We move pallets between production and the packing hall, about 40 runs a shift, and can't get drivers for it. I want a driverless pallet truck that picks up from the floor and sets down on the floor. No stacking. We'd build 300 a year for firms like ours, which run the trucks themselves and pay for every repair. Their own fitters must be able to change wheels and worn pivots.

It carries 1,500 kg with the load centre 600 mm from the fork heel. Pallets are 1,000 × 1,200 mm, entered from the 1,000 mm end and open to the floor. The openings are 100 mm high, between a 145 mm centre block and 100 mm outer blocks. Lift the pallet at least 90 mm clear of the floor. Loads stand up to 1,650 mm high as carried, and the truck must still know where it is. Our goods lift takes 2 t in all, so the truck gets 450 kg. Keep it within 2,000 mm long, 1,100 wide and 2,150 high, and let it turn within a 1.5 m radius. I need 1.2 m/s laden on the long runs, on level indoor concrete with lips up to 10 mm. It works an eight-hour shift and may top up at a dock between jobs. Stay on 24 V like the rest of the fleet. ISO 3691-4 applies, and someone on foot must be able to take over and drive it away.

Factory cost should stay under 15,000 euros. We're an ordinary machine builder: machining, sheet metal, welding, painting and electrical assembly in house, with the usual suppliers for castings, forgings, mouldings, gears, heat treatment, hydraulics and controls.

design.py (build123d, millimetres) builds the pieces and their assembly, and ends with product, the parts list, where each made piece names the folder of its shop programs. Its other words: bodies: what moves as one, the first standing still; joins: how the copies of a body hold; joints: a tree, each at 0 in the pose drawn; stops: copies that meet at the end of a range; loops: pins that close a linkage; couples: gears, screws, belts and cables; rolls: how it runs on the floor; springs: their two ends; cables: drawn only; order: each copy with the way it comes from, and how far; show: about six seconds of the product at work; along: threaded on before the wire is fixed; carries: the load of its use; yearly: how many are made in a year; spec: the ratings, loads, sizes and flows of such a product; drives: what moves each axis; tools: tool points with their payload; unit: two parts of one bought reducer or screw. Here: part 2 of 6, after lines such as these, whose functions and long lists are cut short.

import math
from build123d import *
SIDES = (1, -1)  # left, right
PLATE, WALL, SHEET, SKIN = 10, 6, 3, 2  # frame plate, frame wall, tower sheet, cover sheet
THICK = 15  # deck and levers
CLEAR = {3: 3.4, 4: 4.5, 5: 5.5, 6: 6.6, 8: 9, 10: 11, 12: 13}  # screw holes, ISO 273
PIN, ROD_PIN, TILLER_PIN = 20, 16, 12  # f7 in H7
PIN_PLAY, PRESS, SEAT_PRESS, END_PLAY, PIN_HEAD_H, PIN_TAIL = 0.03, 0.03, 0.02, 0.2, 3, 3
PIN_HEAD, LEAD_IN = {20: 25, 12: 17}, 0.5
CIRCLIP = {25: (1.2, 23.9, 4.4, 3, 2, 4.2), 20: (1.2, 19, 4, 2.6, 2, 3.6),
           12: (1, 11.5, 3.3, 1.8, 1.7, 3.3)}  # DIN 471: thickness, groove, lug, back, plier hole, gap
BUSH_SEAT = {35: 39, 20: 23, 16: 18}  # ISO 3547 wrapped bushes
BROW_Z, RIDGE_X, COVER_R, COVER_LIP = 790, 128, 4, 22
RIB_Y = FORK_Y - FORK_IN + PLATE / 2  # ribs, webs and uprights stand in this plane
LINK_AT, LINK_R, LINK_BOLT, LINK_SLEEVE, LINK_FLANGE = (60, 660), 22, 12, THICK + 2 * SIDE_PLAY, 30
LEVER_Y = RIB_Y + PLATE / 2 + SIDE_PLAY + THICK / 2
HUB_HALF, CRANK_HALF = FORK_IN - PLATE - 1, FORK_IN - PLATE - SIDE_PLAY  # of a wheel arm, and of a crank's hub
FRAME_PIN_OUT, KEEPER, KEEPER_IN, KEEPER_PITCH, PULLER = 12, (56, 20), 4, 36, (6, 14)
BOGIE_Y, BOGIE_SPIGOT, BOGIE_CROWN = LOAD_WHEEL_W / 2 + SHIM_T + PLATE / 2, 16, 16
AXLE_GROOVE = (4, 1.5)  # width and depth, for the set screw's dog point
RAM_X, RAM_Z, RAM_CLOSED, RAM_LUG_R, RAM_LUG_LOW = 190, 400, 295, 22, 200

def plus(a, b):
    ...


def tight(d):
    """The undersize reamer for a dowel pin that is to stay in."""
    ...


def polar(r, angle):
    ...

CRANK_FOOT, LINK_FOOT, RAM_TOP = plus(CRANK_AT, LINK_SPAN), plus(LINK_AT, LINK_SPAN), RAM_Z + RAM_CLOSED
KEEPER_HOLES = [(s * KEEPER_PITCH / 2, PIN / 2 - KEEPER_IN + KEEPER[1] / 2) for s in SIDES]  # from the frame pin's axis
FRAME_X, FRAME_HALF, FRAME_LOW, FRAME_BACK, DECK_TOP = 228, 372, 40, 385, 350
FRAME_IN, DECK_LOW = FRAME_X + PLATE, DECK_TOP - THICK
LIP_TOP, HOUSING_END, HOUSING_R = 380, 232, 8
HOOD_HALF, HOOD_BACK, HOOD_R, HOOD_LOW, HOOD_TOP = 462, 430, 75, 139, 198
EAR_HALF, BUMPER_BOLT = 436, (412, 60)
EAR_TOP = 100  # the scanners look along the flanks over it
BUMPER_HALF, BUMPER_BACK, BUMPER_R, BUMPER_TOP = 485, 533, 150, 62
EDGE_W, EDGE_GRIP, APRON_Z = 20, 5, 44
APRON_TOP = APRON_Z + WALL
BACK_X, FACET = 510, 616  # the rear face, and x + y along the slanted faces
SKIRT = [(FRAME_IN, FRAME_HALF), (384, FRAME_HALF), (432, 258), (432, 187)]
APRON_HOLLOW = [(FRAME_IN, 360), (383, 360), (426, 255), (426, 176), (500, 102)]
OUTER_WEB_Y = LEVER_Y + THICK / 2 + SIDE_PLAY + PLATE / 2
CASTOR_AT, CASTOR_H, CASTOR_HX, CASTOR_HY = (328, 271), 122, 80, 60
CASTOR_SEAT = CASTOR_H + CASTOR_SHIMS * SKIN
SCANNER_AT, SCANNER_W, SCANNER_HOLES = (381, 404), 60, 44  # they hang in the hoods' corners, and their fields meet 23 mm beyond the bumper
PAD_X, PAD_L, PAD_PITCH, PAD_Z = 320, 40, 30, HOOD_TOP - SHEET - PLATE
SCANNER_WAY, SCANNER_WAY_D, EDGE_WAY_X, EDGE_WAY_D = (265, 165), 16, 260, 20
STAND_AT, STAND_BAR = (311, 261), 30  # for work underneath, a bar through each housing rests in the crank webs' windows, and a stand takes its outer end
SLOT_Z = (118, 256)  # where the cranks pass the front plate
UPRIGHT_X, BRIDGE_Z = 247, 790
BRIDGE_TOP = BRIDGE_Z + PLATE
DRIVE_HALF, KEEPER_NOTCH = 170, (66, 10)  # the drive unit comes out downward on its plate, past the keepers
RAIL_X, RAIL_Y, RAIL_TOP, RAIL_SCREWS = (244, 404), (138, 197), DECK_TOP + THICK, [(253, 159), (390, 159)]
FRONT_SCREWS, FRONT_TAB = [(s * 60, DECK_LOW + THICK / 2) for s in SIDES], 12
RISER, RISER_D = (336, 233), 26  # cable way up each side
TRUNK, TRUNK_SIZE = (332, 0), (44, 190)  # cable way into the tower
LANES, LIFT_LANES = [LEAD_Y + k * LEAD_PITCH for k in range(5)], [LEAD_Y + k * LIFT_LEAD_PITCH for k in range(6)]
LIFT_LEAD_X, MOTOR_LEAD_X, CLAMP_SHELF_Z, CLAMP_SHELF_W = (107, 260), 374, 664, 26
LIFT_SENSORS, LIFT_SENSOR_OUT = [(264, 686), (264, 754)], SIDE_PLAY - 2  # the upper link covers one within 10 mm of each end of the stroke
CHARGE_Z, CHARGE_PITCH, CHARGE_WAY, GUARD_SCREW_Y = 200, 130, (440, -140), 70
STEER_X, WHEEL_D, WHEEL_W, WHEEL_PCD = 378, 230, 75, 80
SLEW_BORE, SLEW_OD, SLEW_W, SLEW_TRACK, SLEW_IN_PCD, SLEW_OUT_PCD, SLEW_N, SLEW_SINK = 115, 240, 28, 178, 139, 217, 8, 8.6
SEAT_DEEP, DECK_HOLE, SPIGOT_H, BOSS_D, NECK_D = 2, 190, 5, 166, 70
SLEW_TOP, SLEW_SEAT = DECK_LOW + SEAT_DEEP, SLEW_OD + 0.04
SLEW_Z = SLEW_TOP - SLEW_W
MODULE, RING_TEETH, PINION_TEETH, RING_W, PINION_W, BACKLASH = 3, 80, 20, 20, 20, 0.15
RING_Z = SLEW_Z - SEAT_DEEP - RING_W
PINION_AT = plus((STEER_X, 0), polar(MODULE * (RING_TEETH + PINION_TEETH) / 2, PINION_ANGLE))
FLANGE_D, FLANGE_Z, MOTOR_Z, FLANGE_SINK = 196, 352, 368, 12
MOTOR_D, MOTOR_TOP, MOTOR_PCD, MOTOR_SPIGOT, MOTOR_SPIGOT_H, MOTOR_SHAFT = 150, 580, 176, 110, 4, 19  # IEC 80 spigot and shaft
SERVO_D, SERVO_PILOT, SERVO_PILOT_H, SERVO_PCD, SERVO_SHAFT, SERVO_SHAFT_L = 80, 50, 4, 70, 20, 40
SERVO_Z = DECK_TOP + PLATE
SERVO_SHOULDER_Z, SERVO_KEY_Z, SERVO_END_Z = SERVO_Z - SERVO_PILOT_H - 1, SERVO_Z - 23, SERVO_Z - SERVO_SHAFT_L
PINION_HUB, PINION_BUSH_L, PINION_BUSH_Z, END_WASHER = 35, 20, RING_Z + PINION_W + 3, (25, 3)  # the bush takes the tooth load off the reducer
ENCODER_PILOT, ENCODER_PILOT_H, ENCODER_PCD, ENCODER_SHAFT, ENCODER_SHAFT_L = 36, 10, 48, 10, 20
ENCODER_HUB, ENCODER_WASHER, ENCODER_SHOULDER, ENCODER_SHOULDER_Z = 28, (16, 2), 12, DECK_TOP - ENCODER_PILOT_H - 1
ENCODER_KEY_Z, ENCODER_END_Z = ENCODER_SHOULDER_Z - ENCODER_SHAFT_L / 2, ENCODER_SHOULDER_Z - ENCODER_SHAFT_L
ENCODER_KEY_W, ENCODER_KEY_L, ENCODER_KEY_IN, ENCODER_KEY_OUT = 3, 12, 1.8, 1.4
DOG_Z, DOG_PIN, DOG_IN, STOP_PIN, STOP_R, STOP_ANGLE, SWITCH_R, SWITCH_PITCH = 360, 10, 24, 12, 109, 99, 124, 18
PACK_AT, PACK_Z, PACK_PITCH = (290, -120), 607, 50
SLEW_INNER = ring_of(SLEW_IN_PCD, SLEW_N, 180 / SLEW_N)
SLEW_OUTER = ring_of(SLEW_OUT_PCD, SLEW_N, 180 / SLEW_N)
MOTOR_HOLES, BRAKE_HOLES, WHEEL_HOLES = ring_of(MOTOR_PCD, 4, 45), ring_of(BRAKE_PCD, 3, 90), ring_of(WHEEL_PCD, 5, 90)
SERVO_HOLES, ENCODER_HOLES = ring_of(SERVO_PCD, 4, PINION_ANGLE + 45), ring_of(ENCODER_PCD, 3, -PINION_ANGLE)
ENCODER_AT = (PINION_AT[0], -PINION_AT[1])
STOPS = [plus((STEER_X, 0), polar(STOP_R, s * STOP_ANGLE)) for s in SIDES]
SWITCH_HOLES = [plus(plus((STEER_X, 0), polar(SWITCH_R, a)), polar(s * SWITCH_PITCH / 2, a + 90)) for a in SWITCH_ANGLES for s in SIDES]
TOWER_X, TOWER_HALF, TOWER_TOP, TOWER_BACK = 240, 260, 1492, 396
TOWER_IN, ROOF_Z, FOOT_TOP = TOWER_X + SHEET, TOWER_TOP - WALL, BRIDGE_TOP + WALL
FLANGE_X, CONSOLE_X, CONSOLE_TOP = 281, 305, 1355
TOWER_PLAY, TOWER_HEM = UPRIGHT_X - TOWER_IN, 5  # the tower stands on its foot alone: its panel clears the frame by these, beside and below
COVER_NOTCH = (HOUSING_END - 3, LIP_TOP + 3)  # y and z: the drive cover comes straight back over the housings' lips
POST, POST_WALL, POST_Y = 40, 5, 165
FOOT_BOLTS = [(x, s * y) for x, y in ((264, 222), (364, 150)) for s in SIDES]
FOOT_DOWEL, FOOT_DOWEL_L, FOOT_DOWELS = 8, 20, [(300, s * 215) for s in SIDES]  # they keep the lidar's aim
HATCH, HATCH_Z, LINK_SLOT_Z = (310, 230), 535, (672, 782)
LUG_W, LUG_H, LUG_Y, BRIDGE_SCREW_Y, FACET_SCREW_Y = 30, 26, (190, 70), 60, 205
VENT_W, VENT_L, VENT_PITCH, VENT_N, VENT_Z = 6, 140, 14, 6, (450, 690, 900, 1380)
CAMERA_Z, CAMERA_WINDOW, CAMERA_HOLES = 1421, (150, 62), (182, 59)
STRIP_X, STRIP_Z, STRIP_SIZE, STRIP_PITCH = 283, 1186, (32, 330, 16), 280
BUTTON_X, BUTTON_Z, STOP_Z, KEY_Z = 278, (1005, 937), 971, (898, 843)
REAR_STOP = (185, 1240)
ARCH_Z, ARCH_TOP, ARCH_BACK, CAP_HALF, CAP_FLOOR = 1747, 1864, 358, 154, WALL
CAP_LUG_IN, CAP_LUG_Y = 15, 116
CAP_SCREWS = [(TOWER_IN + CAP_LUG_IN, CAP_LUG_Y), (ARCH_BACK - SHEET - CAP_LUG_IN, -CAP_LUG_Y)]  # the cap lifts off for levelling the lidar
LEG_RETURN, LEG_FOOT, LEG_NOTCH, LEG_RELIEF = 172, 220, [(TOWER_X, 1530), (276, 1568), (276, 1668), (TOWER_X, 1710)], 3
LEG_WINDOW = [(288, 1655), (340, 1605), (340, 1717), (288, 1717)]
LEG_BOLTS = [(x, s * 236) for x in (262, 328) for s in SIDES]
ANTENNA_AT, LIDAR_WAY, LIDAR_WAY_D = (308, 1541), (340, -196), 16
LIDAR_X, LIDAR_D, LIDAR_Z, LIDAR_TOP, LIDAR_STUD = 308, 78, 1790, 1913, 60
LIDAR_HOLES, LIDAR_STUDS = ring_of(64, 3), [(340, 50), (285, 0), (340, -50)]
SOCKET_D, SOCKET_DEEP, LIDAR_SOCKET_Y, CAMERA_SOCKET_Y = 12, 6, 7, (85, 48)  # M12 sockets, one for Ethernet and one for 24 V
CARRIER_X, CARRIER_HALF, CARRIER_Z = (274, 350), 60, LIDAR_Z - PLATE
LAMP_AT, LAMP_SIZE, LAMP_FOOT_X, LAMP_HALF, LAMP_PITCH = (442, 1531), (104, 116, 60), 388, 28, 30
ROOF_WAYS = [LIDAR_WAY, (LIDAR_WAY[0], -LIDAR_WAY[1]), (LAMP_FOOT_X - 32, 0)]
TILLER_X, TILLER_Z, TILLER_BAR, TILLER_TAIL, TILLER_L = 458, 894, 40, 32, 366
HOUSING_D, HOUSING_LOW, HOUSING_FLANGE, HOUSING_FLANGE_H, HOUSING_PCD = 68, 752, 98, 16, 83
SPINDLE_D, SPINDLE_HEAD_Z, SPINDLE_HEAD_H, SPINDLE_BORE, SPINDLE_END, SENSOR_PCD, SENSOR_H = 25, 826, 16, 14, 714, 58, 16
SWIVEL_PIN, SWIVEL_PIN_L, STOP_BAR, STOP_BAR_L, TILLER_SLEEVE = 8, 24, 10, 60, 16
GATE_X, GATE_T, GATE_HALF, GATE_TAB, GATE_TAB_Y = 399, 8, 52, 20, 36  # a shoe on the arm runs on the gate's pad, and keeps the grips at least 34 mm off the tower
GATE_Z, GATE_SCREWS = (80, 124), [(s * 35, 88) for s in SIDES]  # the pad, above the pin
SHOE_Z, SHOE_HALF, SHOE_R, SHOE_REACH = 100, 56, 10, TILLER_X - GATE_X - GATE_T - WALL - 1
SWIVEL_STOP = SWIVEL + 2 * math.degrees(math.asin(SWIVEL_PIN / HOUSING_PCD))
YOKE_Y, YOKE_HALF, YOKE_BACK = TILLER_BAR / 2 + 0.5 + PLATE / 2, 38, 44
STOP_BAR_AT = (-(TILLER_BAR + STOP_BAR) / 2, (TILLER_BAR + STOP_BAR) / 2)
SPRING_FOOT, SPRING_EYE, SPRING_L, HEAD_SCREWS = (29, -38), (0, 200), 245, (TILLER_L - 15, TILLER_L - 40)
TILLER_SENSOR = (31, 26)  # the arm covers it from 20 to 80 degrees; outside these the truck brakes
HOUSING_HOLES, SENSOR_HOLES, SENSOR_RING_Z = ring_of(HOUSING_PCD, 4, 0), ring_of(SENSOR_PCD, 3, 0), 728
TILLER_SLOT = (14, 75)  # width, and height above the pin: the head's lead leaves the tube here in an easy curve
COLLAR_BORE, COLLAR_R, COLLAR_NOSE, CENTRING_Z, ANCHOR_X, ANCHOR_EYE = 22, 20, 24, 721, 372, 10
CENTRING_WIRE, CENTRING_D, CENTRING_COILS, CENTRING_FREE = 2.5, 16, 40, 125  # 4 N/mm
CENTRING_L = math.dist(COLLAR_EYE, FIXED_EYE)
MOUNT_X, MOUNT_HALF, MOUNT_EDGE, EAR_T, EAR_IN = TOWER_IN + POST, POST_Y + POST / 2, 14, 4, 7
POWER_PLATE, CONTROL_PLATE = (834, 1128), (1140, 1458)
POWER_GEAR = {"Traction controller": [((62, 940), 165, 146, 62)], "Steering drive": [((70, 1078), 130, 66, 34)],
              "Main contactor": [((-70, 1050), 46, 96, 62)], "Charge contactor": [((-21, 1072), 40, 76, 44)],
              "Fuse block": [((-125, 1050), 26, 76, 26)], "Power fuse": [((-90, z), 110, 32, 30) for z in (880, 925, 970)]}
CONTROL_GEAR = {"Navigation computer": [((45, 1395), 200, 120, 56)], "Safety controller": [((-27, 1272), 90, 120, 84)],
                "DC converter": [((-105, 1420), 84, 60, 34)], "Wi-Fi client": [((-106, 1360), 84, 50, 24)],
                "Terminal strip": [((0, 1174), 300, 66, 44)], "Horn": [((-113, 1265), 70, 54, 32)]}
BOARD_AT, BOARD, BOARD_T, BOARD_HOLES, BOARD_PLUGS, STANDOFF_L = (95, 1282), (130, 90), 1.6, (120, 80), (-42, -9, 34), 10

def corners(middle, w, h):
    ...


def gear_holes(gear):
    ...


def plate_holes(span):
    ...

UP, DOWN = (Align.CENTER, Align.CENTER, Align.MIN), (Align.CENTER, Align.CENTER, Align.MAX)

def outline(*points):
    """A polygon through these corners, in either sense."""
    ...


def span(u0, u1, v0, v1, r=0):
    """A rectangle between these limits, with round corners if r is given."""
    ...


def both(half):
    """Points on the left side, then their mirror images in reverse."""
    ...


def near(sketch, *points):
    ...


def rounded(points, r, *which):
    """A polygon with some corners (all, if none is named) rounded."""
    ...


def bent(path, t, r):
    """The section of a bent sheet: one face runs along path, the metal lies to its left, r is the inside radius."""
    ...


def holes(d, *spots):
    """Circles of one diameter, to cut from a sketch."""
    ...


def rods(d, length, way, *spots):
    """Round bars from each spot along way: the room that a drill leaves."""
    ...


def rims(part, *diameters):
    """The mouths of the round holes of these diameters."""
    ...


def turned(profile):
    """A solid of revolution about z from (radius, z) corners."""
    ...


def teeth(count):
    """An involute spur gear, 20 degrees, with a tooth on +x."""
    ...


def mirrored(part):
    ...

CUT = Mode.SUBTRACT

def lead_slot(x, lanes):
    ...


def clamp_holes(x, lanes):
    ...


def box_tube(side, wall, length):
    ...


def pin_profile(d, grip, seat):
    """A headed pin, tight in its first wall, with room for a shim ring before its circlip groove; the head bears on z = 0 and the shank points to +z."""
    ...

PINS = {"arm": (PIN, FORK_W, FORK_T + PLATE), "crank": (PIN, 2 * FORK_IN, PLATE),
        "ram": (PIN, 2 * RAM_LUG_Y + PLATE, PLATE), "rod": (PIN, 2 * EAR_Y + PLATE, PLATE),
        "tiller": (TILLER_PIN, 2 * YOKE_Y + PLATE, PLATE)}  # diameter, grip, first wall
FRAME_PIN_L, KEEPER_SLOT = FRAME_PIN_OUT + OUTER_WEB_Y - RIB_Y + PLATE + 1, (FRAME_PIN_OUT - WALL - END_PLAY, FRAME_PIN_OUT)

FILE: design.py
def make_frame_pin():  # it slides in from the inside, a keeper holds it, and a screw in its end draws it out
    with BuildPart() as pin:
        Cylinder((PIN - PIN_PLAY) / 2, FRAME_PIN_L, align=UP)
        chamfer(pin.edges().filter_by(GeomType.CIRCLE), 1)
        add(block(PIN / 2 - KEEPER_IN, PIN, -PIN, PIN, *KEEPER_SLOT), mode=CUT)
        add(rods(*PULLER, (0, 0, 1), (0, 0, 0)), mode=CUT)
    return pin.part


def make_keeper_plate():
    with BuildPart() as keeper:
        with BuildSketch(Plane.XZ):
            with Locations((0, KEEPER_HOLES[0][1])):
                RectangleRounded(*KEEPER, 3)
            add(holes(CLEAR[6], *KEEPER_HOLES), mode=CUT)
        extrude(amount=WALL / 2, both=True)
    return keeper.part


def make_ram_pin():
    return turned(pin_profile(*PINS["ram"]))


def make_rod_pin():
    return turned(pin_profile(*PINS["rod"]))


def make_tiller_pin():
    return turned(pin_profile(*PINS["tiller"]))


def head_pin_profile():
    r, firm, end = (ROD_PIN - PIN_PLAY) / 2, (ROD_PIN + PRESS) / 2, HUB_HALF - END_PLAY
    return [(0, -end), (firm - 0.5, -end), (firm, 0.5 - end), (firm, THICK - 2 - end), (r, THICK - 1 - end), (r, end - 1), (r - 1, end),
            (0, end)]


def make_head_pin():  # tight in one cheek, and shut in by the fork's doublers
    return turned(head_pin_profile())


def bogie_pin_profile():
    r, head, spigot, a = (PIN - PIN_PLAY) / 2, PIN_HEAD[PIN] / 2, (BOGIE_SPIGOT + PRESS) / 2, HUB_HALF + END_PLAY - BOGIE_Y - PLATE / 2
    return [(0, -PIN_HEAD_H), (head - 0.5, -PIN_HEAD_H), (head, 0.5 - PIN_HEAD_H), (head, 0), (r, 0), (r, a - 0.5), (r - 0.5, a),
            (spigot, a), (spigot, a + PLATE - 1), (spigot - 0.5, a + PLATE - 0.5), (0, a + PLATE - 0.5)]


def make_bogie_pin():
    return turned(bogie_pin_profile())


def axle_profile():
    r, end = (PIN - 0.01) / 2, BOGIE_Y + PLATE / 2
    return [(0, -end), (r - 1, -end), (r, 1 - end), (r, end - 1), (r - 1, end), (0, end)]


AXLE_GROOVES = [(PIN / 2 - AXLE_GROOVE[1], s * BOGIE_Y - AXLE_GROOVE[0] / 2, s * BOGIE_Y + AXLE_GROOVE[0] / 2) for s in SIDES]  # floor, from, to


def make_wheel_axle():  # a dog-point screw in each bogie plate stands in a groove
    with BuildPart() as axle:
        add(turned(axle_profile()))
        for floor, low, high in AXLE_GROOVES:
            add(turned([(floor, low), (PIN, low), (PIN, high), (floor, high)]), mode=CUT)
    return axle.part


# ---------------------------------------------------------------- drive frame and bumper


def make_front_plate():
    tab = FRONT_SCREWS[0][0] + FRONT_TAB
    half = [(FRAME_LOW, EAR_HALF), (EAR_TOP, EAR_HALF), (EAR_TOP, FRAME_HALF), (HOOD_LOW, FRAME_HALF), (HOOD_LOW, HOOD_HALF),
            (HOOD_TOP, HOOD_HALF), (HOOD_TOP, FRAME_HALF), (DECK_TOP, FRAME_HALF), (DECK_TOP, tab + FRONT_TAB), (DECK_TOP + FRONT_TAB, tab)]
    with BuildPart() as plate:
        with BuildSketch(Plane.YZ):
            add(outline(*[(y, z) for z, y in both(half)]))
            for s in SIDES:
                add(span(s * (RIB_Y + PLATE / 2), s * (OUTER_WEB_Y - PLATE / 2), *SLOT_Z, 4), mode=CUT)
                add(holes(CLEAR[8], (s * BUMPER_BOLT[0], BUMPER_BOLT[1])), mode=CUT)
            add(holes(CLEAR[8], *FRONT_SCREWS), mode=CUT)
        extrude(amount=PLATE)
    return plate.part


def deck_back(inset):
    """The slanted and rear edges that follow the covers, inset from their outer faces."""
    facet = FACET - inset * math.sqrt(2) - 1.5
    return lambda y: (facet - y, y), (BACK_X - inset, facet - BACK_X + inset)


def make_deck():  # one on each side of the drive plate
    inner, side, (on_facet, _) = RIB_Y - PLATE / 2, FRAME_HALF - WALL, deck_back(SHEET)
    with BuildPart() as deck:
        with BuildSketch():
            corner = (FRAME_BACK, side)
            add(rounded([(FRAME_IN, inner), (FRAME_IN, side), corner, on_facet(FRAME_BACK)[::-1], on_facet(inner)], HOUSING_R + 0.5, corner))
            add(holes(RISER_D, RISER), mode=CUT)
        extrude(amount=THICK / 2, both=True)
    return deck.part


def make_cover_kerb():  # it fills the drive cover's notch
    with BuildPart() as kerb:
        with BuildSketch():
            add(bent([(FACET - HOUSING_END, HOUSING_END), (FACET - TOWER_HALF, TOWER_HALF), (CONSOLE_X + TOWER_PLAY, TOWER_HALF)], SHEET, SHEET))
        extrude(amount=(LIP_TOP - DECK_TOP) / 2, both=True)
    return kerb.part


def make_drive_rail():  # the drive plate bears up against it
    inner, outer = RAIL_Y
    with BuildPart() as rail:
        with BuildSketch() as plan:
            add(span(*RAIL_X, inner, outer))
            chamfer(near(plan, (RAIL_X[1], outer)), 12)
            add(holes(SERVO_D + 4, PINION_AT), mode=CUT)
            add(holes(10, *RAIL_SCREWS), mode=CUT)
        extrude(amount=THICK / 2, both=True)
    return rail.part


def make_drive_plate():  # machined on its own, and bolted into the welded frame with the whole drive unit on it
    on_facet, back = deck_back(SHEET)
    with BuildPart() as plate:
        with BuildSketch(Plane.XY.offset(DECK_LOW)):
            add(outline(*both([(FRAME_IN, DRIVE_HALF), on_facet(DRIVE_HALF), back])))
            with Locations(*both([(CRANK_FOOT[0], DRIVE_HALF)])):
                RectangleRounded(KEEPER_NOTCH[0], 2 * KEEPER_NOTCH[1], 4, mode=CUT)
            add(holes(CLEAR[10], *both(RAIL_SCREWS)), mode=CUT)
            add(holes(DECK_HOLE, (STEER_X, 0)), mode=CUT)
            add(holes(8, *[plus((STEER_X, 0), p) for p in SLEW_OUTER]), mode=CUT)
            add(holes(SERVO_PILOT, PINION_AT), mode=CUT)
            add(holes(CLEAR[6], *[plus(PINION_AT, p) for p in SERVO_HOLES]), mode=CUT)
            add(holes(ENCODER_PILOT, ENCODER_AT), mode=CUT)
            add(holes(CLEAR[4], *[plus(ENCODER_AT, p) for p in ENCODER_HOLES]), mode=CUT)
            add(holes(tight(STOP_PIN), *STOPS), mode=CUT)
            add(holes(4, *SWITCH_HOLES), mode=CUT)
            add(holes(RISER_D, CHARGE_WAY), mode=CUT)
        extrude(amount=THICK)
        add(rods(SLEW_SEAT, SEAT_DEEP, (0, 0, 1), (STEER_X, 0, DECK_LOW)), mode=CUT)
        chamfer(rims(plate, SLEW_SEAT).group_by(Axis.Z)[0] + rims(plate, SERVO_PILOT, ENCODER_PILOT).group_by(Axis.Z)[-1], LEAD_IN)
        add(rods(5, 14, (-1, 0, 0), *[(back[0], s * GUARD_SCREW_Y, DECK_LOW + THICK / 2) for s in SIDES]), mode=CUT)
        add(rods(8, 15, (1, 0, 0), *[(FRAME_IN, *p) for p in FRONT_SCREWS]), mode=CUT)
    return plate.part


def make_crank_web():
    with BuildPart() as web:
        with BuildSketch(Plane.XZ):
            add(span(FRAME_IN, FRAME_BACK, CASTOR_SEAT, DECK_LOW))
            add(span(FRAME_IN + 35, FRAME_BACK - 35, 245, 305, 20), mode=CUT)
            add(holes(PIN, CRANK_FOOT), mode=CUT)
            add(holes(6, *[plus(CRANK_FOOT, p) for p in KEEPER_HOLES]), mode=CUT)
        extrude(amount=PLATE / 2, both=True)
    return web.part


def make_castor_shelf():
    inner, outer = OUTER_WEB_Y + PLATE / 2, FRAME_HALF - SHEET - 0.5
    with BuildPart() as shelf:
        with BuildSketch():
            add(outline((FRAME_IN, inner), (FRAME_BACK + WALL, inner), (FRAME_BACK + WALL, outer - 24), (FRAME_BACK + WALL - 24, outer),
                        (FRAME_IN, outer)))
            add(holes(8, *corners(CASTOR_AT, CASTOR_HY, CASTOR_HX)), mode=CUT)
            add(holes(EDGE_WAY_D, (EDGE_WAY_X, outer - 26)), mode=CUT)
        extrude(amount=PLATE / 2, both=True)
    return shelf.part


def make_castor_shim():
    with BuildPart() as shim:
        with BuildSketch():
            RectangleRounded(CASTOR_PW, CASTOR_PL, 8)
            add(holes(CLEAR[8], *corners((0, 0), CASTOR_HY, CASTOR_HX)), mode=CUT)
        extrude(amount=SKIN)
    return shim.part


def make_housing_left():
    back, low, bend = FRAME_BACK + WALL, CASTOR_SEAT + PLATE, FRAME_HALF - HOUSING_R - WALL
    with BuildPart() as housing:
        with BuildSketch(Plane.XY.offset(low)):
            add(bent([(back, HOUSING_END), (back, FRAME_HALF), (FRAME_IN, FRAME_HALF)], WALL, HOUSING_R))
        extrude(amount=DECK_TOP - low)
        with BuildSketch(Plane.YZ.offset(FRAME_BACK)):  # the lip behind the deck
            add(outline((HOUSING_END, DECK_TOP), (bend, DECK_TOP), (bend - 16, LIP_TOP), (HOUSING_END, LIP_TOP)))
        extrude(amount=WALL)
        add(rods(SCANNER_WAY_D, WALL, (0, -1, 0), (SCANNER_WAY[0], FRAME_HALF, SCANNER_WAY[1])), mode=CUT)
        add(rods(STAND_BAR + 2, WALL, (0, -1, 0), (STAND_AT[0], FRAME_HALF, STAND_AT[1])), mode=CUT)
    return housing.part


def make_housing_right():
    return mirrored(make_housing_left())


def make_hood_top():
    back, outer, inner = FRAME_BACK + WALL, (HOOD_BACK, HOOD_HALF), (FRAME_BACK + WALL, FRAME_HALF)
    with BuildPart() as top:
        with BuildSketch() as plan:
            add(rounded([(FRAME_IN, FRAME_HALF), inner, (back, HOUSING_END), (HOOD_BACK, HOUSING_END), outer, (FRAME_IN, HOOD_HALF)],
                        HOOD_R,
                        outer))
            fillet(near(plan, inner), HOUSING_R + WALL)
        extrude(amount=SHEET / 2, both=True)
    return top.part


def make_hood_band():
    with BuildPart() as band:
        with BuildSketch():
            add(bent([(HOOD_BACK, HOUSING_END), (HOOD_BACK, HOOD_HALF), (FRAME_IN, HOOD_HALF)], SHEET, HOOD_R - SHEET))
        extrude(amount=(HOOD_TOP - SHEET - HOOD_LOW) / 2, both=True)
    return band.part


PAD_HOLES = [(PAD_X, s * PAD_PITCH / 2) for s in SIDES]
SCANNER_SCREWS = [(SCANNER_AT[0] + s * SCANNER_HOLES / 2, 0) for s in SIDES]


def make_scanner_pad():
    with BuildPart() as pad:
        with BuildSketch():
            with Locations((PAD_X, 0)):
                Rectangle(PAD_L, 2 * (SCANNER_AT[1] - FRAME_HALF))
            add(holes(5, *PAD_HOLES), mode=CUT)
        extrude(amount=PLATE)
    return pad.part


def make_scanner_plate():
    with BuildPart() as plate:
        with BuildSketch():
            add(span(PAD_X - PAD_L / 2, SCANNER_AT[0] + SCANNER_W / 2, -SCANNER_W / 2, SCANNER_W / 2, 6))
            add(holes(CLEAR[5], *PAD_HOLES, *SCANNER_SCREWS), mode=CUT)
        extrude(amount=SHEET)
    return plate.part


def make_ram_bracket():
    pin = (RAM_X, RAM_Z)
    with BuildPart() as bracket:
        with BuildSketch(Plane.XZ):
            add(outline(plus(pin, (-RAM_LUG_R, 0)), (RAM_X - RAM_LUG_R, DECK_LOW), (FRAME_X - 12, RAM_LUG_LOW), (FRAME_X, RAM_LUG_LOW),
                        (FRAME_X, DECK_TOP), plus(pin, (RAM_LUG_R, 0))))
            add(holes(2 * RAM_LUG_R, pin))
            add(holes(PIN, pin), mode=CUT)
        extrude(amount=PLATE / 2, both=True)
    return bracket.part


def make_upright():
    with BuildPart() as upright:
        with BuildSketch(Plane.XZ):
            add(span(UPRIGHT_X, FRAME_BACK, RAIL_TOP, BRIDGE_Z))
            add(span(UPRIGHT_X + 35, FRAME_BACK - 35, 400, 560, 25), mode=CUT)
            add(holes(CLEAR[LINK_BOLT], LINK_FOOT), mode=CUT)
            add(holes(CLEAR[8], *[(PACK_AT[0] + s * PACK_PITCH / 2, PACK_Z) for s in SIDES]), mode=CUT)
            add(holes(12, *LIFT_SENSORS), mode=CUT)
            add(holes(6, (ANCHOR_X, CENTRING_Z)), mode=CUT)
        extrude(amount=PLATE / 2, both=True)
    return upright.part


def cable_ways():
    with BuildSketch() as ways:
        add(holes(RISER_D, *both([RISER])))
        with Locations(TRUNK):
            RectangleRounded(*TRUNK_SIZE, 12)
        add(lead_slot(MOTOR_LEAD_X, LANES))
    return ways.sketch


def make_bridge():
    side, (on_facet, back) = TOWER_HALF - SHEET - TOWER_PLAY, deck_back(SKIN)
    with BuildPart() as bridge:
        with BuildSketch() as plan:
            add(outline(*both([(UPRIGHT_X, side), on_facet(side), back])))
            chamfer(near(plan, *both([(UPRIGHT_X, side)])), 2 * SHEET)  # clear of the tower panel's bends
            add(cable_ways(), mode=CUT)
            with Locations(*both([(GATE_X + GATE_T / 2, GATE_TAB_Y)])):
                Rectangle(GATE_T + 0.3, GATE_TAB + 0.3, mode=CUT)
            add(holes(8, *FOOT_BOLTS), mode=CUT)
            add(holes(tight(FOOT_DOWEL), *FOOT_DOWELS), mode=CUT)
            add(holes(5, *clamp_holes(MOTOR_LEAD_X, LANES)), mode=CUT)
            add(holes(HOUSING_D + 0.3, (TILLER_X, 0)), mode=CUT)
            add(holes(6, *[plus((TILLER_X, 0), p) for p in HOUSING_HOLES]), mode=CUT)
        extrude(amount=PLATE)
        add(rods(5, 14, (-1, 0, 0), *[(back[0], s * BRIDGE_SCREW_Y, PLATE / 2) for s in SIDES]), mode=CUT)
    return bridge.part


def lug(thread, height):
    with BuildPart() as block:
        with BuildSketch(Plane.YZ):
            add(span(-LUG_W / 2, LUG_W / 2, 0, LUG_H))
            add(holes(thread, (0, height)), mode=CUT)
        extrude(amount=PLATE / 2, both=True)
    return block.part


def make_cover_lug():
    return lug(5, LUG_H / 2)


def make_bumper_lug():
    return lug(8, BUMPER_BOLT[1] - APRON_TOP)


def bumper_plan(inset):
    corner = (BUMPER_BACK - inset, BUMPER_HALF - inset)
    return rounded(both([(FRAME_X, corner[1]), corner]), BUMPER_R - inset, *both([corner]))


def make_apron():
    with BuildPart() as apron:
        with BuildSketch():
            add(bumper_plan(EDGE_W - EDGE_GRIP))
            add(span(FRAME_X, FRAME_IN, -EAR_HALF - 1, EAR_HALF + 1), mode=CUT)
            add(outline(*both(APRON_HOLLOW)), mode=CUT)  # room for the wheels to swivel
        extrude(amount=WALL)
    return apron.part


SKIRT_H = HOOD_LOW - 2 - APRON_TOP


def make_skirt():
    with BuildPart() as skirt:
        with BuildSketch():
            add(bent(SKIRT[::-1], SHEET, SHEET))
        extrude(amount=SKIRT_H / 2, both=True)
        add(rods(EDGE_WAY_D, SHEET, (0, -1, 0), (EDGE_WAY_X, FRAME_HALF, 0)), mode=CUT)
    return skirt.part


def make_wheel_guard():
    start, knee = (FACET - HOUSING_END + 4, HOUSING_END - 4), (BACK_X, FACET - BACK_X)
    with BuildPart() as guard:
        with BuildSketch(Plane.XY.offset(HOOD_LOW)):
            add(bent(both([start, knee])[::-1], SHEET, SHEET))
        extrude(amount=DECK_TOP - HOOD_LOW)
        with BuildSketch(Plane.XY.offset(APRON_TOP)):  # narrower below, clear of the castors
            add(bent(both([(FACET - SKIRT[-1][1] + 1, SKIRT[-1][1] - 1), knee])[::-1], SHEET, SHEET))
        extrude(amount=HOOD_LOW - APRON_TOP)
        with BuildSketch(Plane.YZ.offset(BACK_X)):
            add(holes(CLEAR[5], *[(s * GUARD_SCREW_Y, DECK_LOW + THICK / 2) for s in SIDES]))
            add(holes(CLEAR[5], *[(s * CHARGE_PITCH / 2, CHARGE_Z) for s in SIDES]))
            add(holes(20, (-CHARGE_PITCH / 4, CHARGE_Z)))  # charge lead
        extrude(amount=-SHEET, mode=CUT)
    return guard.part


# ---------------------------------------------------------------- steering


def ring_gear_profile():
    bore, tip, boss, spigot, top = NECK_D / 2, MODULE * (RING_TEETH + 2) / 2, BOSS_D / 2, (SLEW_BORE - PIN_PLAY) / 2, SLEW_Z - RING_Z
    return [(bore + 0.5, 0), (tip, 0), (tip, RING_W), (boss, RING_W), (boss, top), (spigot, top), (spigot, top + SPIGOT_H - 1),
            (spigot - 1, top + SPIGOT_H), (bore, top + SPIGOT_H), (bore, 0.5)]


def make_ring_gear():
    with BuildPart() as gear:
        add(turned(ring_gear_profile()))
        extrude(teeth(RING_TEETH), amount=RING_W + SEAT_DEEP + SPIGOT_H, dir=(0, 0, 1), mode=Mode.INTERSECT)
        add(rods(CLEAR[8], SLEW_W, (0, 0, 1), *[(*p, 0) for p in SLEW_INNER]), mode=CUT)
    return gear.part


def steering_pinion_profile():
    bore, sink, hub, tip = SERVO_SHAFT / 2, END_WASHER[0] / 2 + 0.5, (PINION_HUB - PIN_PLAY) / 2, MODULE * (PINION_TEETH + 2) / 2
    floor, top = SERVO_END_Z - 1 - RING_Z, SERVO_SHOULDER_Z - RING_Z
    return [(sink, 0), (tip, 0), (tip, PINION_W), (hub, PINION_W), (hub, top - 1), (hub - 1, top), (bore + LEAD_IN, top),
            (bore, top - LEAD_IN), (bore, floor), (sink, floor)]


def make_steering_pinion():  # its hub runs in the housing's bush and reaches up to the reducer's shaft
    with BuildPart() as pinion:
        add(turned(steering_pinion_profile()))
        extrude(teeth(PINION_TEETH), amount=SERVO_Z - RING_Z, dir=(0, 0, 1), mode=Mode.INTERSECT)
        extrude(keyed_bore(SERVO_SHAFT), amount=SERVO_Z - RING_Z, dir=(0, 0, 1), mode=CUT)
    return pinion.part


def pinion_housing_profile():
    seat, bore, nose, rim, recess = BUSH_SEAT[PINION_HUB] / 2, PINION_HUB / 2 + 1, (SERVO_PILOT - PIN_PLAY) / 2, SERVO_D / 2, SERVO_PILOT / 2
    low, top = PINION_BUSH_Z - DECK_TOP, SERVO_Z - DECK_TOP
    floor = top - SERVO_PILOT_H - 0.5
    return [(seat + LEAD_IN, low), (nose - LEAD_IN, low), (nose, low + LEAD_IN), (nose, 0), (rim, 0), (rim, top), (recess + LEAD_IN, top),
            (recess, top - LEAD_IN), (recess, floor), (bore, floor), (bore, low + PINION_BUSH_L), (seat, low + PINION_BUSH_L),
            (seat, low + LEAD_IN)]


def make_pinion_housing():
    with BuildPart() as housing:
        add(turned(pinion_housing_profile()))
        add(rods(CLEAR[6], SERVO_Z - DECK_TOP, (0, 0, 1), *at_z(SERVO_HOLES, 0)), mode=CUT)
    return housing.part


def encoder_pinion_profile():
    bore, sink, hub, tip = ENCODER_SHAFT / 2, ENCODER_WASHER[0] / 2 + 0.5, ENCODER_HUB / 2, MODULE * (PINION_TEETH + 2) / 2
    floor, top = ENCODER_END_Z - RING_Z, ENCODER_SHOULDER_Z - END_PLAY - RING_Z
    return [(sink, 0), (tip, 0), (tip, PINION_W), (hub, PINION_W), (hub, top - LEAD_IN), (hub - LEAD_IN, top), (bore + LEAD_IN, top),
            (bore, top - LEAD_IN), (bore, floor), (sink, floor)]


def make_encoder_pinion():  # a key turns it; the end screw clamps its washer to the steel shaft, so nothing rests on a preload in acetal
    with BuildPart() as pinion:
        add(turned(encoder_pinion_profile()))
        extrude(teeth(PINION_TEETH), amount=DECK_TOP - RING_Z, dir=(0, 0, 1), mode=Mode.INTERSECT)
        extrude(keyed_bore(ENCODER_SHAFT, ENCODER_KEY_W, ENCODER_KEY_OUT), amount=DECK_TOP - RING_Z, dir=(0, 0, 1), mode=CUT)
    return pinion.part


def motor_flange_profile():
    bore, spigot, boss, rim, seat = NECK_D / 2, (SLEW_BORE - PIN_PLAY) / 2, BOSS_D / 2, FLANGE_D / 2, MOTOR_SPIGOT / 2
    neck, top = FLANGE_Z - SLEW_TOP, MOTOR_Z - SLEW_TOP
    return [(bore, -SPIGOT_H), (spigot - 1, -SPIGOT_H), (spigot, 1 - SPIGOT_H), (spigot, 0), (boss, 0), (boss, neck), (rim, neck),
            (rim, top), (seat + 0.5, top), (seat, top - 0.5), (seat, top - MOTOR_SPIGOT_H), (bore, top - MOTOR_SPIGOT_H)]


def make_motor_flange():
    top, dog = MOTOR_Z - SLEW_TOP, tight(DOG_PIN) / 2
    with BuildPart() as flange:
        add(turned(motor_flange_profile()))
        with Locations(*[(*p, top) for p in SLEW_INNER]):
            CounterBoreHole(CLEAR[8] / 2, 7, FLANGE_SINK)
        with Locations(*[(*p, top) for p in MOTOR_HOLES]):
            Hole(4)
        add(Plane((FLANGE_D / 2, 0, DOG_Z - SLEW_TOP), z_dir=(-1, 0, 0)) * turned([(0, 0), (dog, 0), (dog, DOG_IN + 1), (0, DOG_IN + 4)]),
            mode=CUT)
    return flange.part


# ---------------------------------------------------------------- tower, covers and arch


def make_tower_panel():
    with BuildPart() as panel:
        with BuildSketch(Plane.XY.offset(DECK_TOP + TOWER_HEM)):
            add(bent(both([(CONSOLE_X, TOWER_HALF), (TOWER_X, TOWER_HALF)]), SHEET, SHEET))
        extrude(amount=ROOF_Z - DECK_TOP - TOWER_HEM)
        with BuildSketch(Plane.XZ):
            add(span(FLANGE_X, CONSOLE_X, CONSOLE_TOP, ROOF_Z))
            add(holes(CLEAR[4], *[(STRIP_X, STRIP_Z + s * STRIP_PITCH / 2) for s in SIDES]))
            add(holes(10, (STRIP_X, STRIP_Z)))
        extrude(amount=TOWER_HALF, both=True, mode=CUT)
        with BuildSketch(Plane.XZ):  # the controls are on the right side
            add(holes(16.2, *[(BUTTON_X, z) for z in BUTTON_Z]))
            add(holes(22.3, *[(BUTTON_X, z) for z in (STOP_Z, *KEY_Z)]))  # IEC 60947-5-1 panel holes
        extrude(amount=TOWER_HALF, mode=CUT)
        with BuildSketch(Plane.YZ.offset(TOWER_X)):
            with Locations((0, CAMERA_Z)):
                RectangleRounded(*CAMERA_WINDOW, 6)
            add(holes(CLEAR[5], *corners((0, CAMERA_Z), *CAMERA_HOLES)))
            with Locations((0, HATCH_Z)):  # hoses and battery leads
                RectangleRounded(*HATCH, 20)
            for s in SIDES:
                add(span(s * (LEVER_Y - THICK), s * (LEVER_Y + THICK), *LINK_SLOT_Z, 8))
            add(span(-RAIL_Y[1] - TOWER_HEM, RAIL_Y[1] + TOWER_HEM, DECK_LOW, RAIL_TOP + TOWER_HEM, 4))  # over the rails
        extrude(amount=SHEET, mode=CUT)
    return panel.part


def make_tower_post():
    with BuildPart() as post:
        add(box_tube(POST, POST_WALL, ROOF_Z - FOOT_TOP))
        add(rods(5, POST_WALL, (-1, 0, 0), *[(POST / 2, 0, z - FOOT_TOP) for y,
                                             z in plate_holes(POWER_PLATE) + plate_holes(CONTROL_PLATE) if y > 0]), mode=CUT)
    return post.part

def make_tower_foot():
    side, back, (on_facet, _) = TOWER_HALF - SHEET, TOWER_BACK - SKIN, deck_back(SKIN)
    with BuildPart() as foot:
        with BuildSketch():
            add(outline(*both([(TOWER_IN, side - SHEET), (TOWER_IN + SHEET, side), on_facet(side), on_facet(back)[::-1]])))
            add(cable_ways(), mode=CUT)
            add(holes(CLEAR[8], *FOOT_BOLTS), mode=CUT)
            add(holes(FOOT_DOWEL + 0.1, *FOOT_DOWELS), mode=CUT)
        extrude(amount=WALL)
    return foot.part


def make_tower_roof():
    corner = (TOWER_X, TOWER_HALF)
    with BuildPart() as roof:
        with BuildSketch():
            add(rounded(both([corner, (FACET - TOWER_HALF, TOWER_HALF), (TOWER_BACK, FACET - TOWER_BACK), (TOWER_BACK, 60),
                              (TOWER_BACK + 16, 44)]), 2 * SHEET, *both([corner])))
            add(holes(6, *LEG_BOLTS), mode=CUT)
            add(holes(CLEAR[5], *[(LAMP_FOOT_X, s * LAMP_PITCH / 2) for s in SIDES]), mode=CUT)
            add(holes(LIDAR_WAY_D, *ROOF_WAYS), mode=CUT)
        extrude(amount=WALL)
    return roof.part


def cover_half(front, back):
    """The left side, the slanted face and the start of the rear face of a yellow cover."""
    return [(front, TOWER_HALF), (FACET - TOWER_HALF, TOWER_HALF), (back, FACET - back)]


def rear_cover(path, back, low, high, screws, vents):
    with BuildPart() as cover:
        with BuildSketch(Plane.XY.offset(low)):
            add(bent(path[::-1], SKIN, COVER_R))
        extrude(amount=high - low)
        with BuildSketch(Plane.YZ.offset(back)):
            add(holes(CLEAR[5], *screws))
            with Locations(*vents):
                with GridLocations(1, VENT_PITCH, 1, VENT_N):
                    SlotOverall(VENT_L, VENT_W)
        extrude(amount=-SKIN, mode=CUT)
    return cover.part


BRIDGE_SCREWS = [(s * BRIDGE_SCREW_Y, BRIDGE_Z + PLATE / 2) for s in SIDES]
FACET_SCREWS = [((FACET - FACET_SCREW_Y, s * FACET_SCREW_Y, DECK_TOP + LUG_H / 2), (*polar(1, s * 45), 0)) for s in SIDES]  # spot, way out
TOP_COVER_SCREWS = [(s * y, z) for z in (FOOT_TOP + LUG_H / 2, ROOF_Z - LUG_H / 2) for y in LUG_Y for s in SIDES]


def make_drive_cover():  # four screws free it, and the oil filler and drain are then in reach
    y, top = COVER_NOTCH
    inside, outside = (plus((FACET - y, y), polar(s * PLATE, 45)) for s in (-1, 1))  # square to the slanted face
    with BuildPart() as cover:
        add(rear_cover(both(cover_half(CONSOLE_X + 1, BACK_X)), BACK_X, DECK_TOP + 1, BRIDGE_TOP + 3, BRIDGE_SCREWS,
                       [(0, z) for z in VENT_Z[:2]]))
        with BuildSketch(Plane.XY.offset(DECK_TOP)):
            add(outline(inside, outside, (outside[0], FRAME_HALF), (CONSOLE_X, FRAME_HALF), (CONSOLE_X, inside[1])))
            mirror(about=Plane.XZ)
        extrude(amount=top - DECK_TOP, mode=CUT)
        for spot, way in FACET_SCREWS:
            add(rods(CLEAR[5], 2 * SKIN, -Vector(way), Vector(spot) + Vector(way)), mode=CUT)
    return cover.part


def tower_cover_half():  # the halves come off sideways, past the tiller
    path, middle = [*cover_half(FLANGE_X + 1, TOWER_BACK), (TOWER_BACK, 0.5)], (FACET - TOWER_BACK) / 2
    with BuildPart() as cover:
        add(rear_cover(path, TOWER_BACK, BRIDGE_TOP + 4, ROOF_Z - 1, [p for p in TOP_COVER_SCREWS if p[0] > 0],
                       [(middle, z) for z in VENT_Z[2:]]))
        with BuildSketch(Plane.XZ):  # round the light strips and the controls
            add(span(FLANGE_X, CONSOLE_X + 1, BRIDGE_TOP, CONSOLE_TOP + 1))
        extrude(amount=-TOWER_HALF, mode=CUT)
    return cover.part


def make_tower_cover_left():
    with BuildPart() as cover:
        add(tower_cover_half())
        add(rods(22.3, SKIN, (-1, 0, 0), (TOWER_BACK, *REAR_STOP)), mode=CUT)
    return cover.part


def make_tower_cover_right():
    return mirrored(tower_cover_half())


def make_arch_leg_left():
    bend = 2 * SHEET
    with BuildPart() as leg:
        with BuildSketch(Plane.YZ.offset(TOWER_X)):  # side with its foot and head flanges
            add(bent([(LEG_FOOT, TOWER_TOP), (TOWER_HALF, TOWER_TOP), (TOWER_HALF, ARCH_Z), (LEG_FOOT, ARCH_Z)], SHEET, SHEET))
        extrude(amount=ARCH_BACK - bend - LEG_RELIEF - TOWER_X)
        with BuildSketch(Plane.XY.offset(TOWER_TOP + bend + LEG_RELIEF)):  # rear return
            add(bent([(ARCH_BACK, LEG_RETURN), (ARCH_BACK, TOWER_HALF), (ARCH_BACK - 3 * bend, TOWER_HALF)], SHEET, SHEET))
        extrude(amount=ARCH_Z - TOWER_TOP - 2 * (bend + LEG_RELIEF))
        with BuildSketch(Plane.YZ.offset(ARCH_BACK)):
            add(span(LEG_RETURN, TOWER_HALF - bend - LEG_RELIEF, TOWER_TOP + 0.5, ARCH_Z - 0.5))
        extrude(amount=-SHEET)
        with BuildSketch(Plane.XZ.offset(-TOWER_HALF)):
            add(outline(*LEG_NOTCH))
            add(rounded(LEG_WINDOW, 3))
            add(holes(6.5, ANTENNA_AT))  # SMA bulkhead
        extrude(amount=SHEET, mode=CUT)
        add(rods(CLEAR[6], ARCH_TOP, (0, 0, 1), *[(x, y, 0) for x, y in LEG_BOLTS if y > 0]), mode=CUT)
    return leg.part


def make_arch_leg_right():
    return mirrored(make_arch_leg_left())


def cap_path():
    """The cap's outer line, from the left eaves over the top."""
    eaves = ARCH_Z + CAP_FLOOR + SHEET * math.cos(math.atan2(ARCH_TOP - ARCH_Z - 2 * SHEET, TOWER_HALF - CAP_HALF)) + 0.02
    return [(TOWER_HALF, eaves), (CAP_HALF, ARCH_TOP), (-CAP_HALF, ARCH_TOP), (-TOWER_HALF, eaves)]


def make_cap_roof():
    with BuildPart() as roof:
        with BuildSketch(Plane.YZ.offset(TOWER_IN)):
            add(bent(cap_path(), SHEET, SHEET))
        extrude(amount=ARCH_BACK - SHEET - TOWER_IN)
        add(rods(LIDAR_D + 6, SHEET, (0, 0, -1), (LIDAR_X, 0, ARCH_TOP)), mode=CUT)
    return roof.part


def make_cap_face():
    with BuildPart() as face:
        with BuildSketch(Plane.YZ):
            add(rounded([(TOWER_HALF, ARCH_Z), *cap_path(), (-TOWER_HALF, ARCH_Z)], 2 * SHEET, *cap_path()[1:3]))
        extrude(amount=SHEET)
    return face.part


def make_cap_floor():
    with BuildPart() as floor:
        with BuildSketch():
            add(span(TOWER_IN, ARCH_BACK - SHEET, -TOWER_HALF, TOWER_HALF))
            add(holes(6, *LEG_BOLTS), mode=CUT)
            add(holes(CLEAR[6], *LIDAR_STUDS, *CAP_SCREWS), mode=CUT)
            add(holes(LIDAR_WAY_D, *both([LIDAR_WAY])), mode=CUT)
        extrude(amount=CAP_FLOOR)
    return floor.part


def make_cap_lug():
    return lug(6, CAP_LUG_IN)


def make_lidar_carrier():
    with BuildPart() as carrier:
        with BuildSketch():
            add(span(*CARRIER_X, -CARRIER_HALF, CARRIER_HALF, 8))
            add(holes(CLEAR[6], *[plus((LIDAR_X, 0), p) for p in LIDAR_HOLES]), mode=CUT)
            add(holes(6, *LIDAR_STUDS), mode=CUT)
            add(holes(2 * LIDAR_SOCKET_Y + SOCKET_D + 6, (LIDAR_X, 0)), mode=CUT)
        extrude(amount=PLATE)
    return carrier.part


def equipment_plate(limits, gear, small=()):
    with BuildPart() as plate:
        with BuildSketch(Plane.YZ):
            add(span(-MOUNT_HALF, MOUNT_HALF, *limits, 6))
            add(holes(CLEAR[5], *plate_holes(limits)), mode=CUT)
            add(holes(5, *gear_holes(gear)), mode=CUT)
            if small:
                add(holes(3, *small), mode=CUT)
        extrude(amount=WALL)
    return plate.part


def make_power_plate():
    return equipment_plate(POWER_PLATE, POWER_GEAR)


def make_control_plate():
    return equipment_plate(CONTROL_PLATE, CONTROL_GEAR, corners(BOARD_AT, *BOARD_HOLES))


def make_io_board():
    with BuildPart() as board:
        with BuildSketch():
            Rectangle(*BOARD)
            add(holes(3.2, *corners((0, 0), *BOARD_HOLES)), mode=CUT)
        extrude(amount=BOARD_T)
    return board.part


# ---------------------------------------------------------------- tiller

TILLER_BEARING = (SPINDLE_D, 47, 12)  # 6005
HOUSING_TOP = BRIDGE_TOP + HOUSING_FLANGE_H


def swivel_housing_profile():
    seat, w, body, rim, land = (TILLER_BEARING[1] - SEAT_PRESS) / 2, TILLER_BEARING[2], HOUSING_D / 2, HOUSING_FLANGE / 2, TILLER_BEARING[1] / 2 - 2.5
    low, top = HOUSING_LOW - BRIDGE_TOP, HOUSING_FLANGE_H
    return [(seat + 0.5, low), (body - 0.5, low), (body, low + 0.5), (body, 0), (rim, 0), (rim, top), (seat + 0.5, top), (seat, top - 0.5),
            (seat, top - w), (land, top - w), (land, low + w), (seat, low + w), (seat, low + 0.5)]


def make_swivel_housing():
    with BuildPart() as housing:
        add(turned(swivel_housing_profile()))
        with Locations(*[(*p, HOUSING_FLANGE_H) for p in HOUSING_HOLES]):
            CounterSinkHole(CLEAR[6] / 2, 1.12 * 6, counter_sink_angle=90)  # ISO 10642 M6
        with Locations(*[(*polar(HOUSING_PCD / 2, s * SWIVEL_STOP), HOUSING_FLANGE_H) for s in SIDES]):
            Hole(tight(SWIVEL_PIN) / 2)
        add(rods(4, 12, (0, 0, 1), *[(*p, HOUSING_LOW - BRIDGE_TOP) for p in SENSOR_HOLES]), mode=CUT)
    return housing.part


def spindle_profile():
    r, neck, bore, rim = SPINDLE_D / 2, (COLLAR_BORE - PIN_PLAY) / 2, SPINDLE_BORE / 2, HOUSING_FLANGE / 2
    clip, groove, *_ = CIRCLIP[SPINDLE_D]
    end, step, a, head = (z - HOUSING_TOP for z in (SPINDLE_END, CENTRING_Z + PLATE / 2, HOUSING_LOW - 0.1, SPINDLE_HEAD_Z))
    top = head + SPINDLE_HEAD_H
    return [(bore + 1, end), (neck - LEAD_IN, end), (neck, end + LEAD_IN), (neck, step), (r - LEAD_IN, step), (r, step + LEAD_IN),
            (r, a - clip - 0.1), (groove / 2, a - clip - 0.1), (groove / 2, a), (r, a), (r, 0), (r + 3, 0), (r + 3, head), (rim, head),
            (rim, top), (bore + 3, top), (bore, top - 3), (bore, end + 1)]


def make_tiller_spindle():
    with BuildPart() as spindle:
        add(turned(spindle_profile()))
        with Locations((HOUSING_PCD / 2, 0, SPINDLE_HEAD_Z - HOUSING_TOP)):
            Hole(tight(SWIVEL_PIN) / 2)
    return spindle.part


def make_centring_collar():
    with BuildPart() as collar:
        with BuildSketch():
            Circle(COLLAR_R)
            add(span(0, COLLAR_NOSE, -8, 8))
            Circle(COLLAR_BORE / 2, mode=CUT)
        extrude(amount=PLATE / 2, both=True)
        add(rods(6, COLLAR_NOSE, (1, 0, 0), (0, 0, 0)), mode=CUT)  # spring anchor
        add(rods(5, COLLAR_R, (-1, 0, 0), (0, 0, 0)), mode=CUT)  # set screw
    return collar.part


def make_centring_spring():  # hooked in an anchor at each end; a swivel to either side stretches it
    return ring(CENTRING_D - 2 * CENTRING_WIRE, CENTRING_D, CENTRING_L)


def make_tiller_yoke():
    low = SPINDLE_HEAD_Z + SPINDLE_HEAD_H - TILLER_Z
    with BuildPart() as yoke:
        with BuildSketch(Plane.XZ):
            top = [(YOKE_BACK, YOKE_HALF), (-YOKE_HALF, YOKE_HALF)]
            add(rounded([(-YOKE_HALF, low), (YOKE_HALF, low), *top], 8, *top))
            Circle(TILLER_PIN / 2, mode=CUT)
            add(holes(tight(STOP_BAR), STOP_BAR_AT), mode=CUT)
            add(holes(6, SPRING_FOOT), mode=CUT)
            add(holes(12, TILLER_SENSOR), mode=CUT)
        extrude(amount=PLATE / 2, both=True)
    return yoke.part


def make_tiller_arm():
    with BuildPart() as arm:
        with Locations((0, 0, -TILLER_TAIL)):
            add(box_tube(TILLER_BAR, SHEET, TILLER_TAIL + TILLER_L))
        add(rods(TILLER_SLEEVE, TILLER_BAR, (0, 1, 0), (0, -TILLER_BAR / 2, 0)), mode=CUT)
        add(rods(CLEAR[6], SHEET, (0, -1, 0), (0, TILLER_BAR / 2, SPRING_EYE[1])), mode=CUT)
        add(rods(CLEAR[6], SHEET, (-1, 0, 0), *[(TILLER_BAR / 2, 0, z) for z in HEAD_SCREWS]), mode=CUT)
        with BuildSketch(Plane.YZ.offset(TILLER_BAR / 2)):
            SlotOverall(2 * TILLER_SLOT[1], TILLER_SLOT[0], rotation=90)
        extrude(amount=-SHEET, mode=CUT)
    return arm.part


def make_gate_post():  # its tabs stand in the bridge, and are welded from below
    foot, corner = BRIDGE_TOP - TILLER_Z, (GATE_HALF, GATE_Z[1])
    with BuildPart() as post:
        with BuildSketch(Plane.YZ):
            add(rounded([(-GATE_HALF, foot), (GATE_HALF, foot), corner, (-GATE_HALF, GATE_Z[1])], 6, corner, (-GATE_HALF, GATE_Z[1])))
            for s in SIDES:
                add(span(s * GATE_TAB_Y - GATE_TAB / 2, s * GATE_TAB_Y + GATE_TAB / 2, foot - PLATE + 2, foot))
            add(holes(5, *GATE_SCREWS), mode=CUT)
        extrude(amount=GATE_T)
    return post.part


def make_gate_pad():
    with BuildPart() as pad:
        with BuildSketch(Plane.YZ):
            add(span(-GATE_HALF, GATE_HALF, *GATE_Z, 6))
        extrude(amount=WALL)
        with Locations(*[Plane((WALL, *p), z_dir=(1, 0, 0)) for p in GATE_SCREWS]):
            CounterSinkHole(CLEAR[5] / 2, 1.12 * 5, counter_sink_angle=90)  # ISO 10642 M5
    return pad.part


def make_gate_shoe():  # raised in a turn, its corner slides on the pad and brings the tiller back to the middle
    corner, tube = (-SHOE_REACH, SHOE_HALF), TILLER_BAR / 2
    with BuildPart() as shoe:
        with BuildSketch():
            add(rounded(both([corner, (2 * SHOE_R - SHOE_REACH, SHOE_HALF), (0, tube + WALL)]), SHOE_R, *both([corner])))
            add(span(-tube, 0, -tube - 0.2, tube + 0.2), mode=CUT)
        extrude(amount=PLATE)
    return shoe.part


def make_spring_pad():
    with BuildPart() as pad:
        with BuildSketch(Plane.XZ):
            Rectangle(20, 20)
            Circle(3, mode=CUT)
        extrude(amount=PLATE / 2, both=True)
    return pad.part


def sleeve_profile():
    r, bore, end = (TILLER_SLEEVE + PRESS) / 2, TILLER_PIN / 2, TILLER_BAR / 2 + 0.3
    return [(bore, -end), (r - 0.5, -end), (r, 0.5 - end), (r, end - 0.5), (r - 0.5, end), (bore, end)]


def make_tiller_sleeve():
    return turned(sleeve_profile())


# ---------------------------------------------------------------- standard parts

CAP_HEAD = {3: (5.5, 2.5), 4: (7, 3), 5: (8.5, 4), 6: (10, 5), 8: (13, 6), 10: (16, 8), 12: (18, 10)}  # ISO 4762: head, key
BUTTON_HEAD = {5: (9.5, 2.75, 3), 6: (10.5, 3.3, 4), 8: (14, 4.4, 5)}  # ISO 7380: head, height, key
SUNK_HEAD = {5: (11.2, 3.1, 3), 6: (13.44, 3.72, 4)}  # ISO 10642: head, height, key
NUT = {6: (10, 5.2), 12: (18, 6), 16: (24, 8)}  # ISO 4032 M6, ISO 4035 above: flats, height
LOCK_NUT = {5: (8, 4.7), 6: (10, 5.2), 12: (18, 10.8)}  # ISO 7040: flats, height under the collar
PIN_LEAD = {8: 1.6, 10: 2, 12: 2.5}  # ISO 8734


def shank(d, length, top=0):
    return [(0, -length), (0.4 * d, -length), (d / 2, 0.1 * d - length), (d / 2, top)]


def socketed(profile, key, top, deep):
    with BuildPart() as screw:
        add(turned(profile))
        with BuildSketch(Plane.XY.offset(top)):
            RegularPolygon(key / 2, 6, major_radius=False)
        extrude(amount=-deep, mode=CUT)
    return screw.part


def cap_screw(d, length):
    head, key = CAP_HEAD[d]
    return socketed([*shank(d, length), (head / 2, 0), (head / 2, 0.9 * d), (head / 2 - 0.1 * d, d), (0, d)], key, d, 0.55 * d)


def button_screw(d, length):
    head, high, key = BUTTON_HEAD[d]
    dome = [(head / 2, 0), (head / 2, 0.15 * high), (0.44 * head, 0.48 * high), (0.35 * head, 0.78 * high), (0.62 * key, high), (0, high)]
    return socketed([*shank(d, length), *dome], key, high, 0.6 * high)


def sunk_screw(d, length):
    head, high, key = SUNK_HEAD[d]
    return socketed([*shank(d, length, -high), (head / 2, 0), (0, 0)], key, 0, 0.7 * high)


def set_screw(d, length):
    return socketed([*shank(d, length), (0, 0)], d / 2, 0, 0.35 * length)


def dog_screw(d, length):
    dog, reach = 0.35 * d, d / 2  # ISO 4028
    return socketed([(0, -length), (dog, -length), (dog, reach - length), (d / 2, reach + 0.15 * d - length), (d / 2, 0), (0, 0)], d / 2, 0,
                    0.3 * length)


def shoulder_screw(d, length, thread, reach, neck, head, high, key):
    r, root = (d - PIN_PLAY) / 2, 0.38 * thread
    return socketed([*shank(thread, reach, -neck), (root, -neck), (root, 0), (r, 0), (r, length), (head / 2, length),
                     (head / 2, length + high - 0.5), (head / 2 - 0.5, length + high), (0, length + high)], key, length + high, 0.6 * high)


def nut(d, flats=None, high=None):
    flats, high = (flats, high) if flats else NUT[d]
    with BuildPart() as hexagon:
        with BuildSketch():
            RegularPolygon(flats / 2, 6, major_radius=False)
            Circle(d / 2, mode=CUT)
        extrude(amount=high)
    return hexagon.part
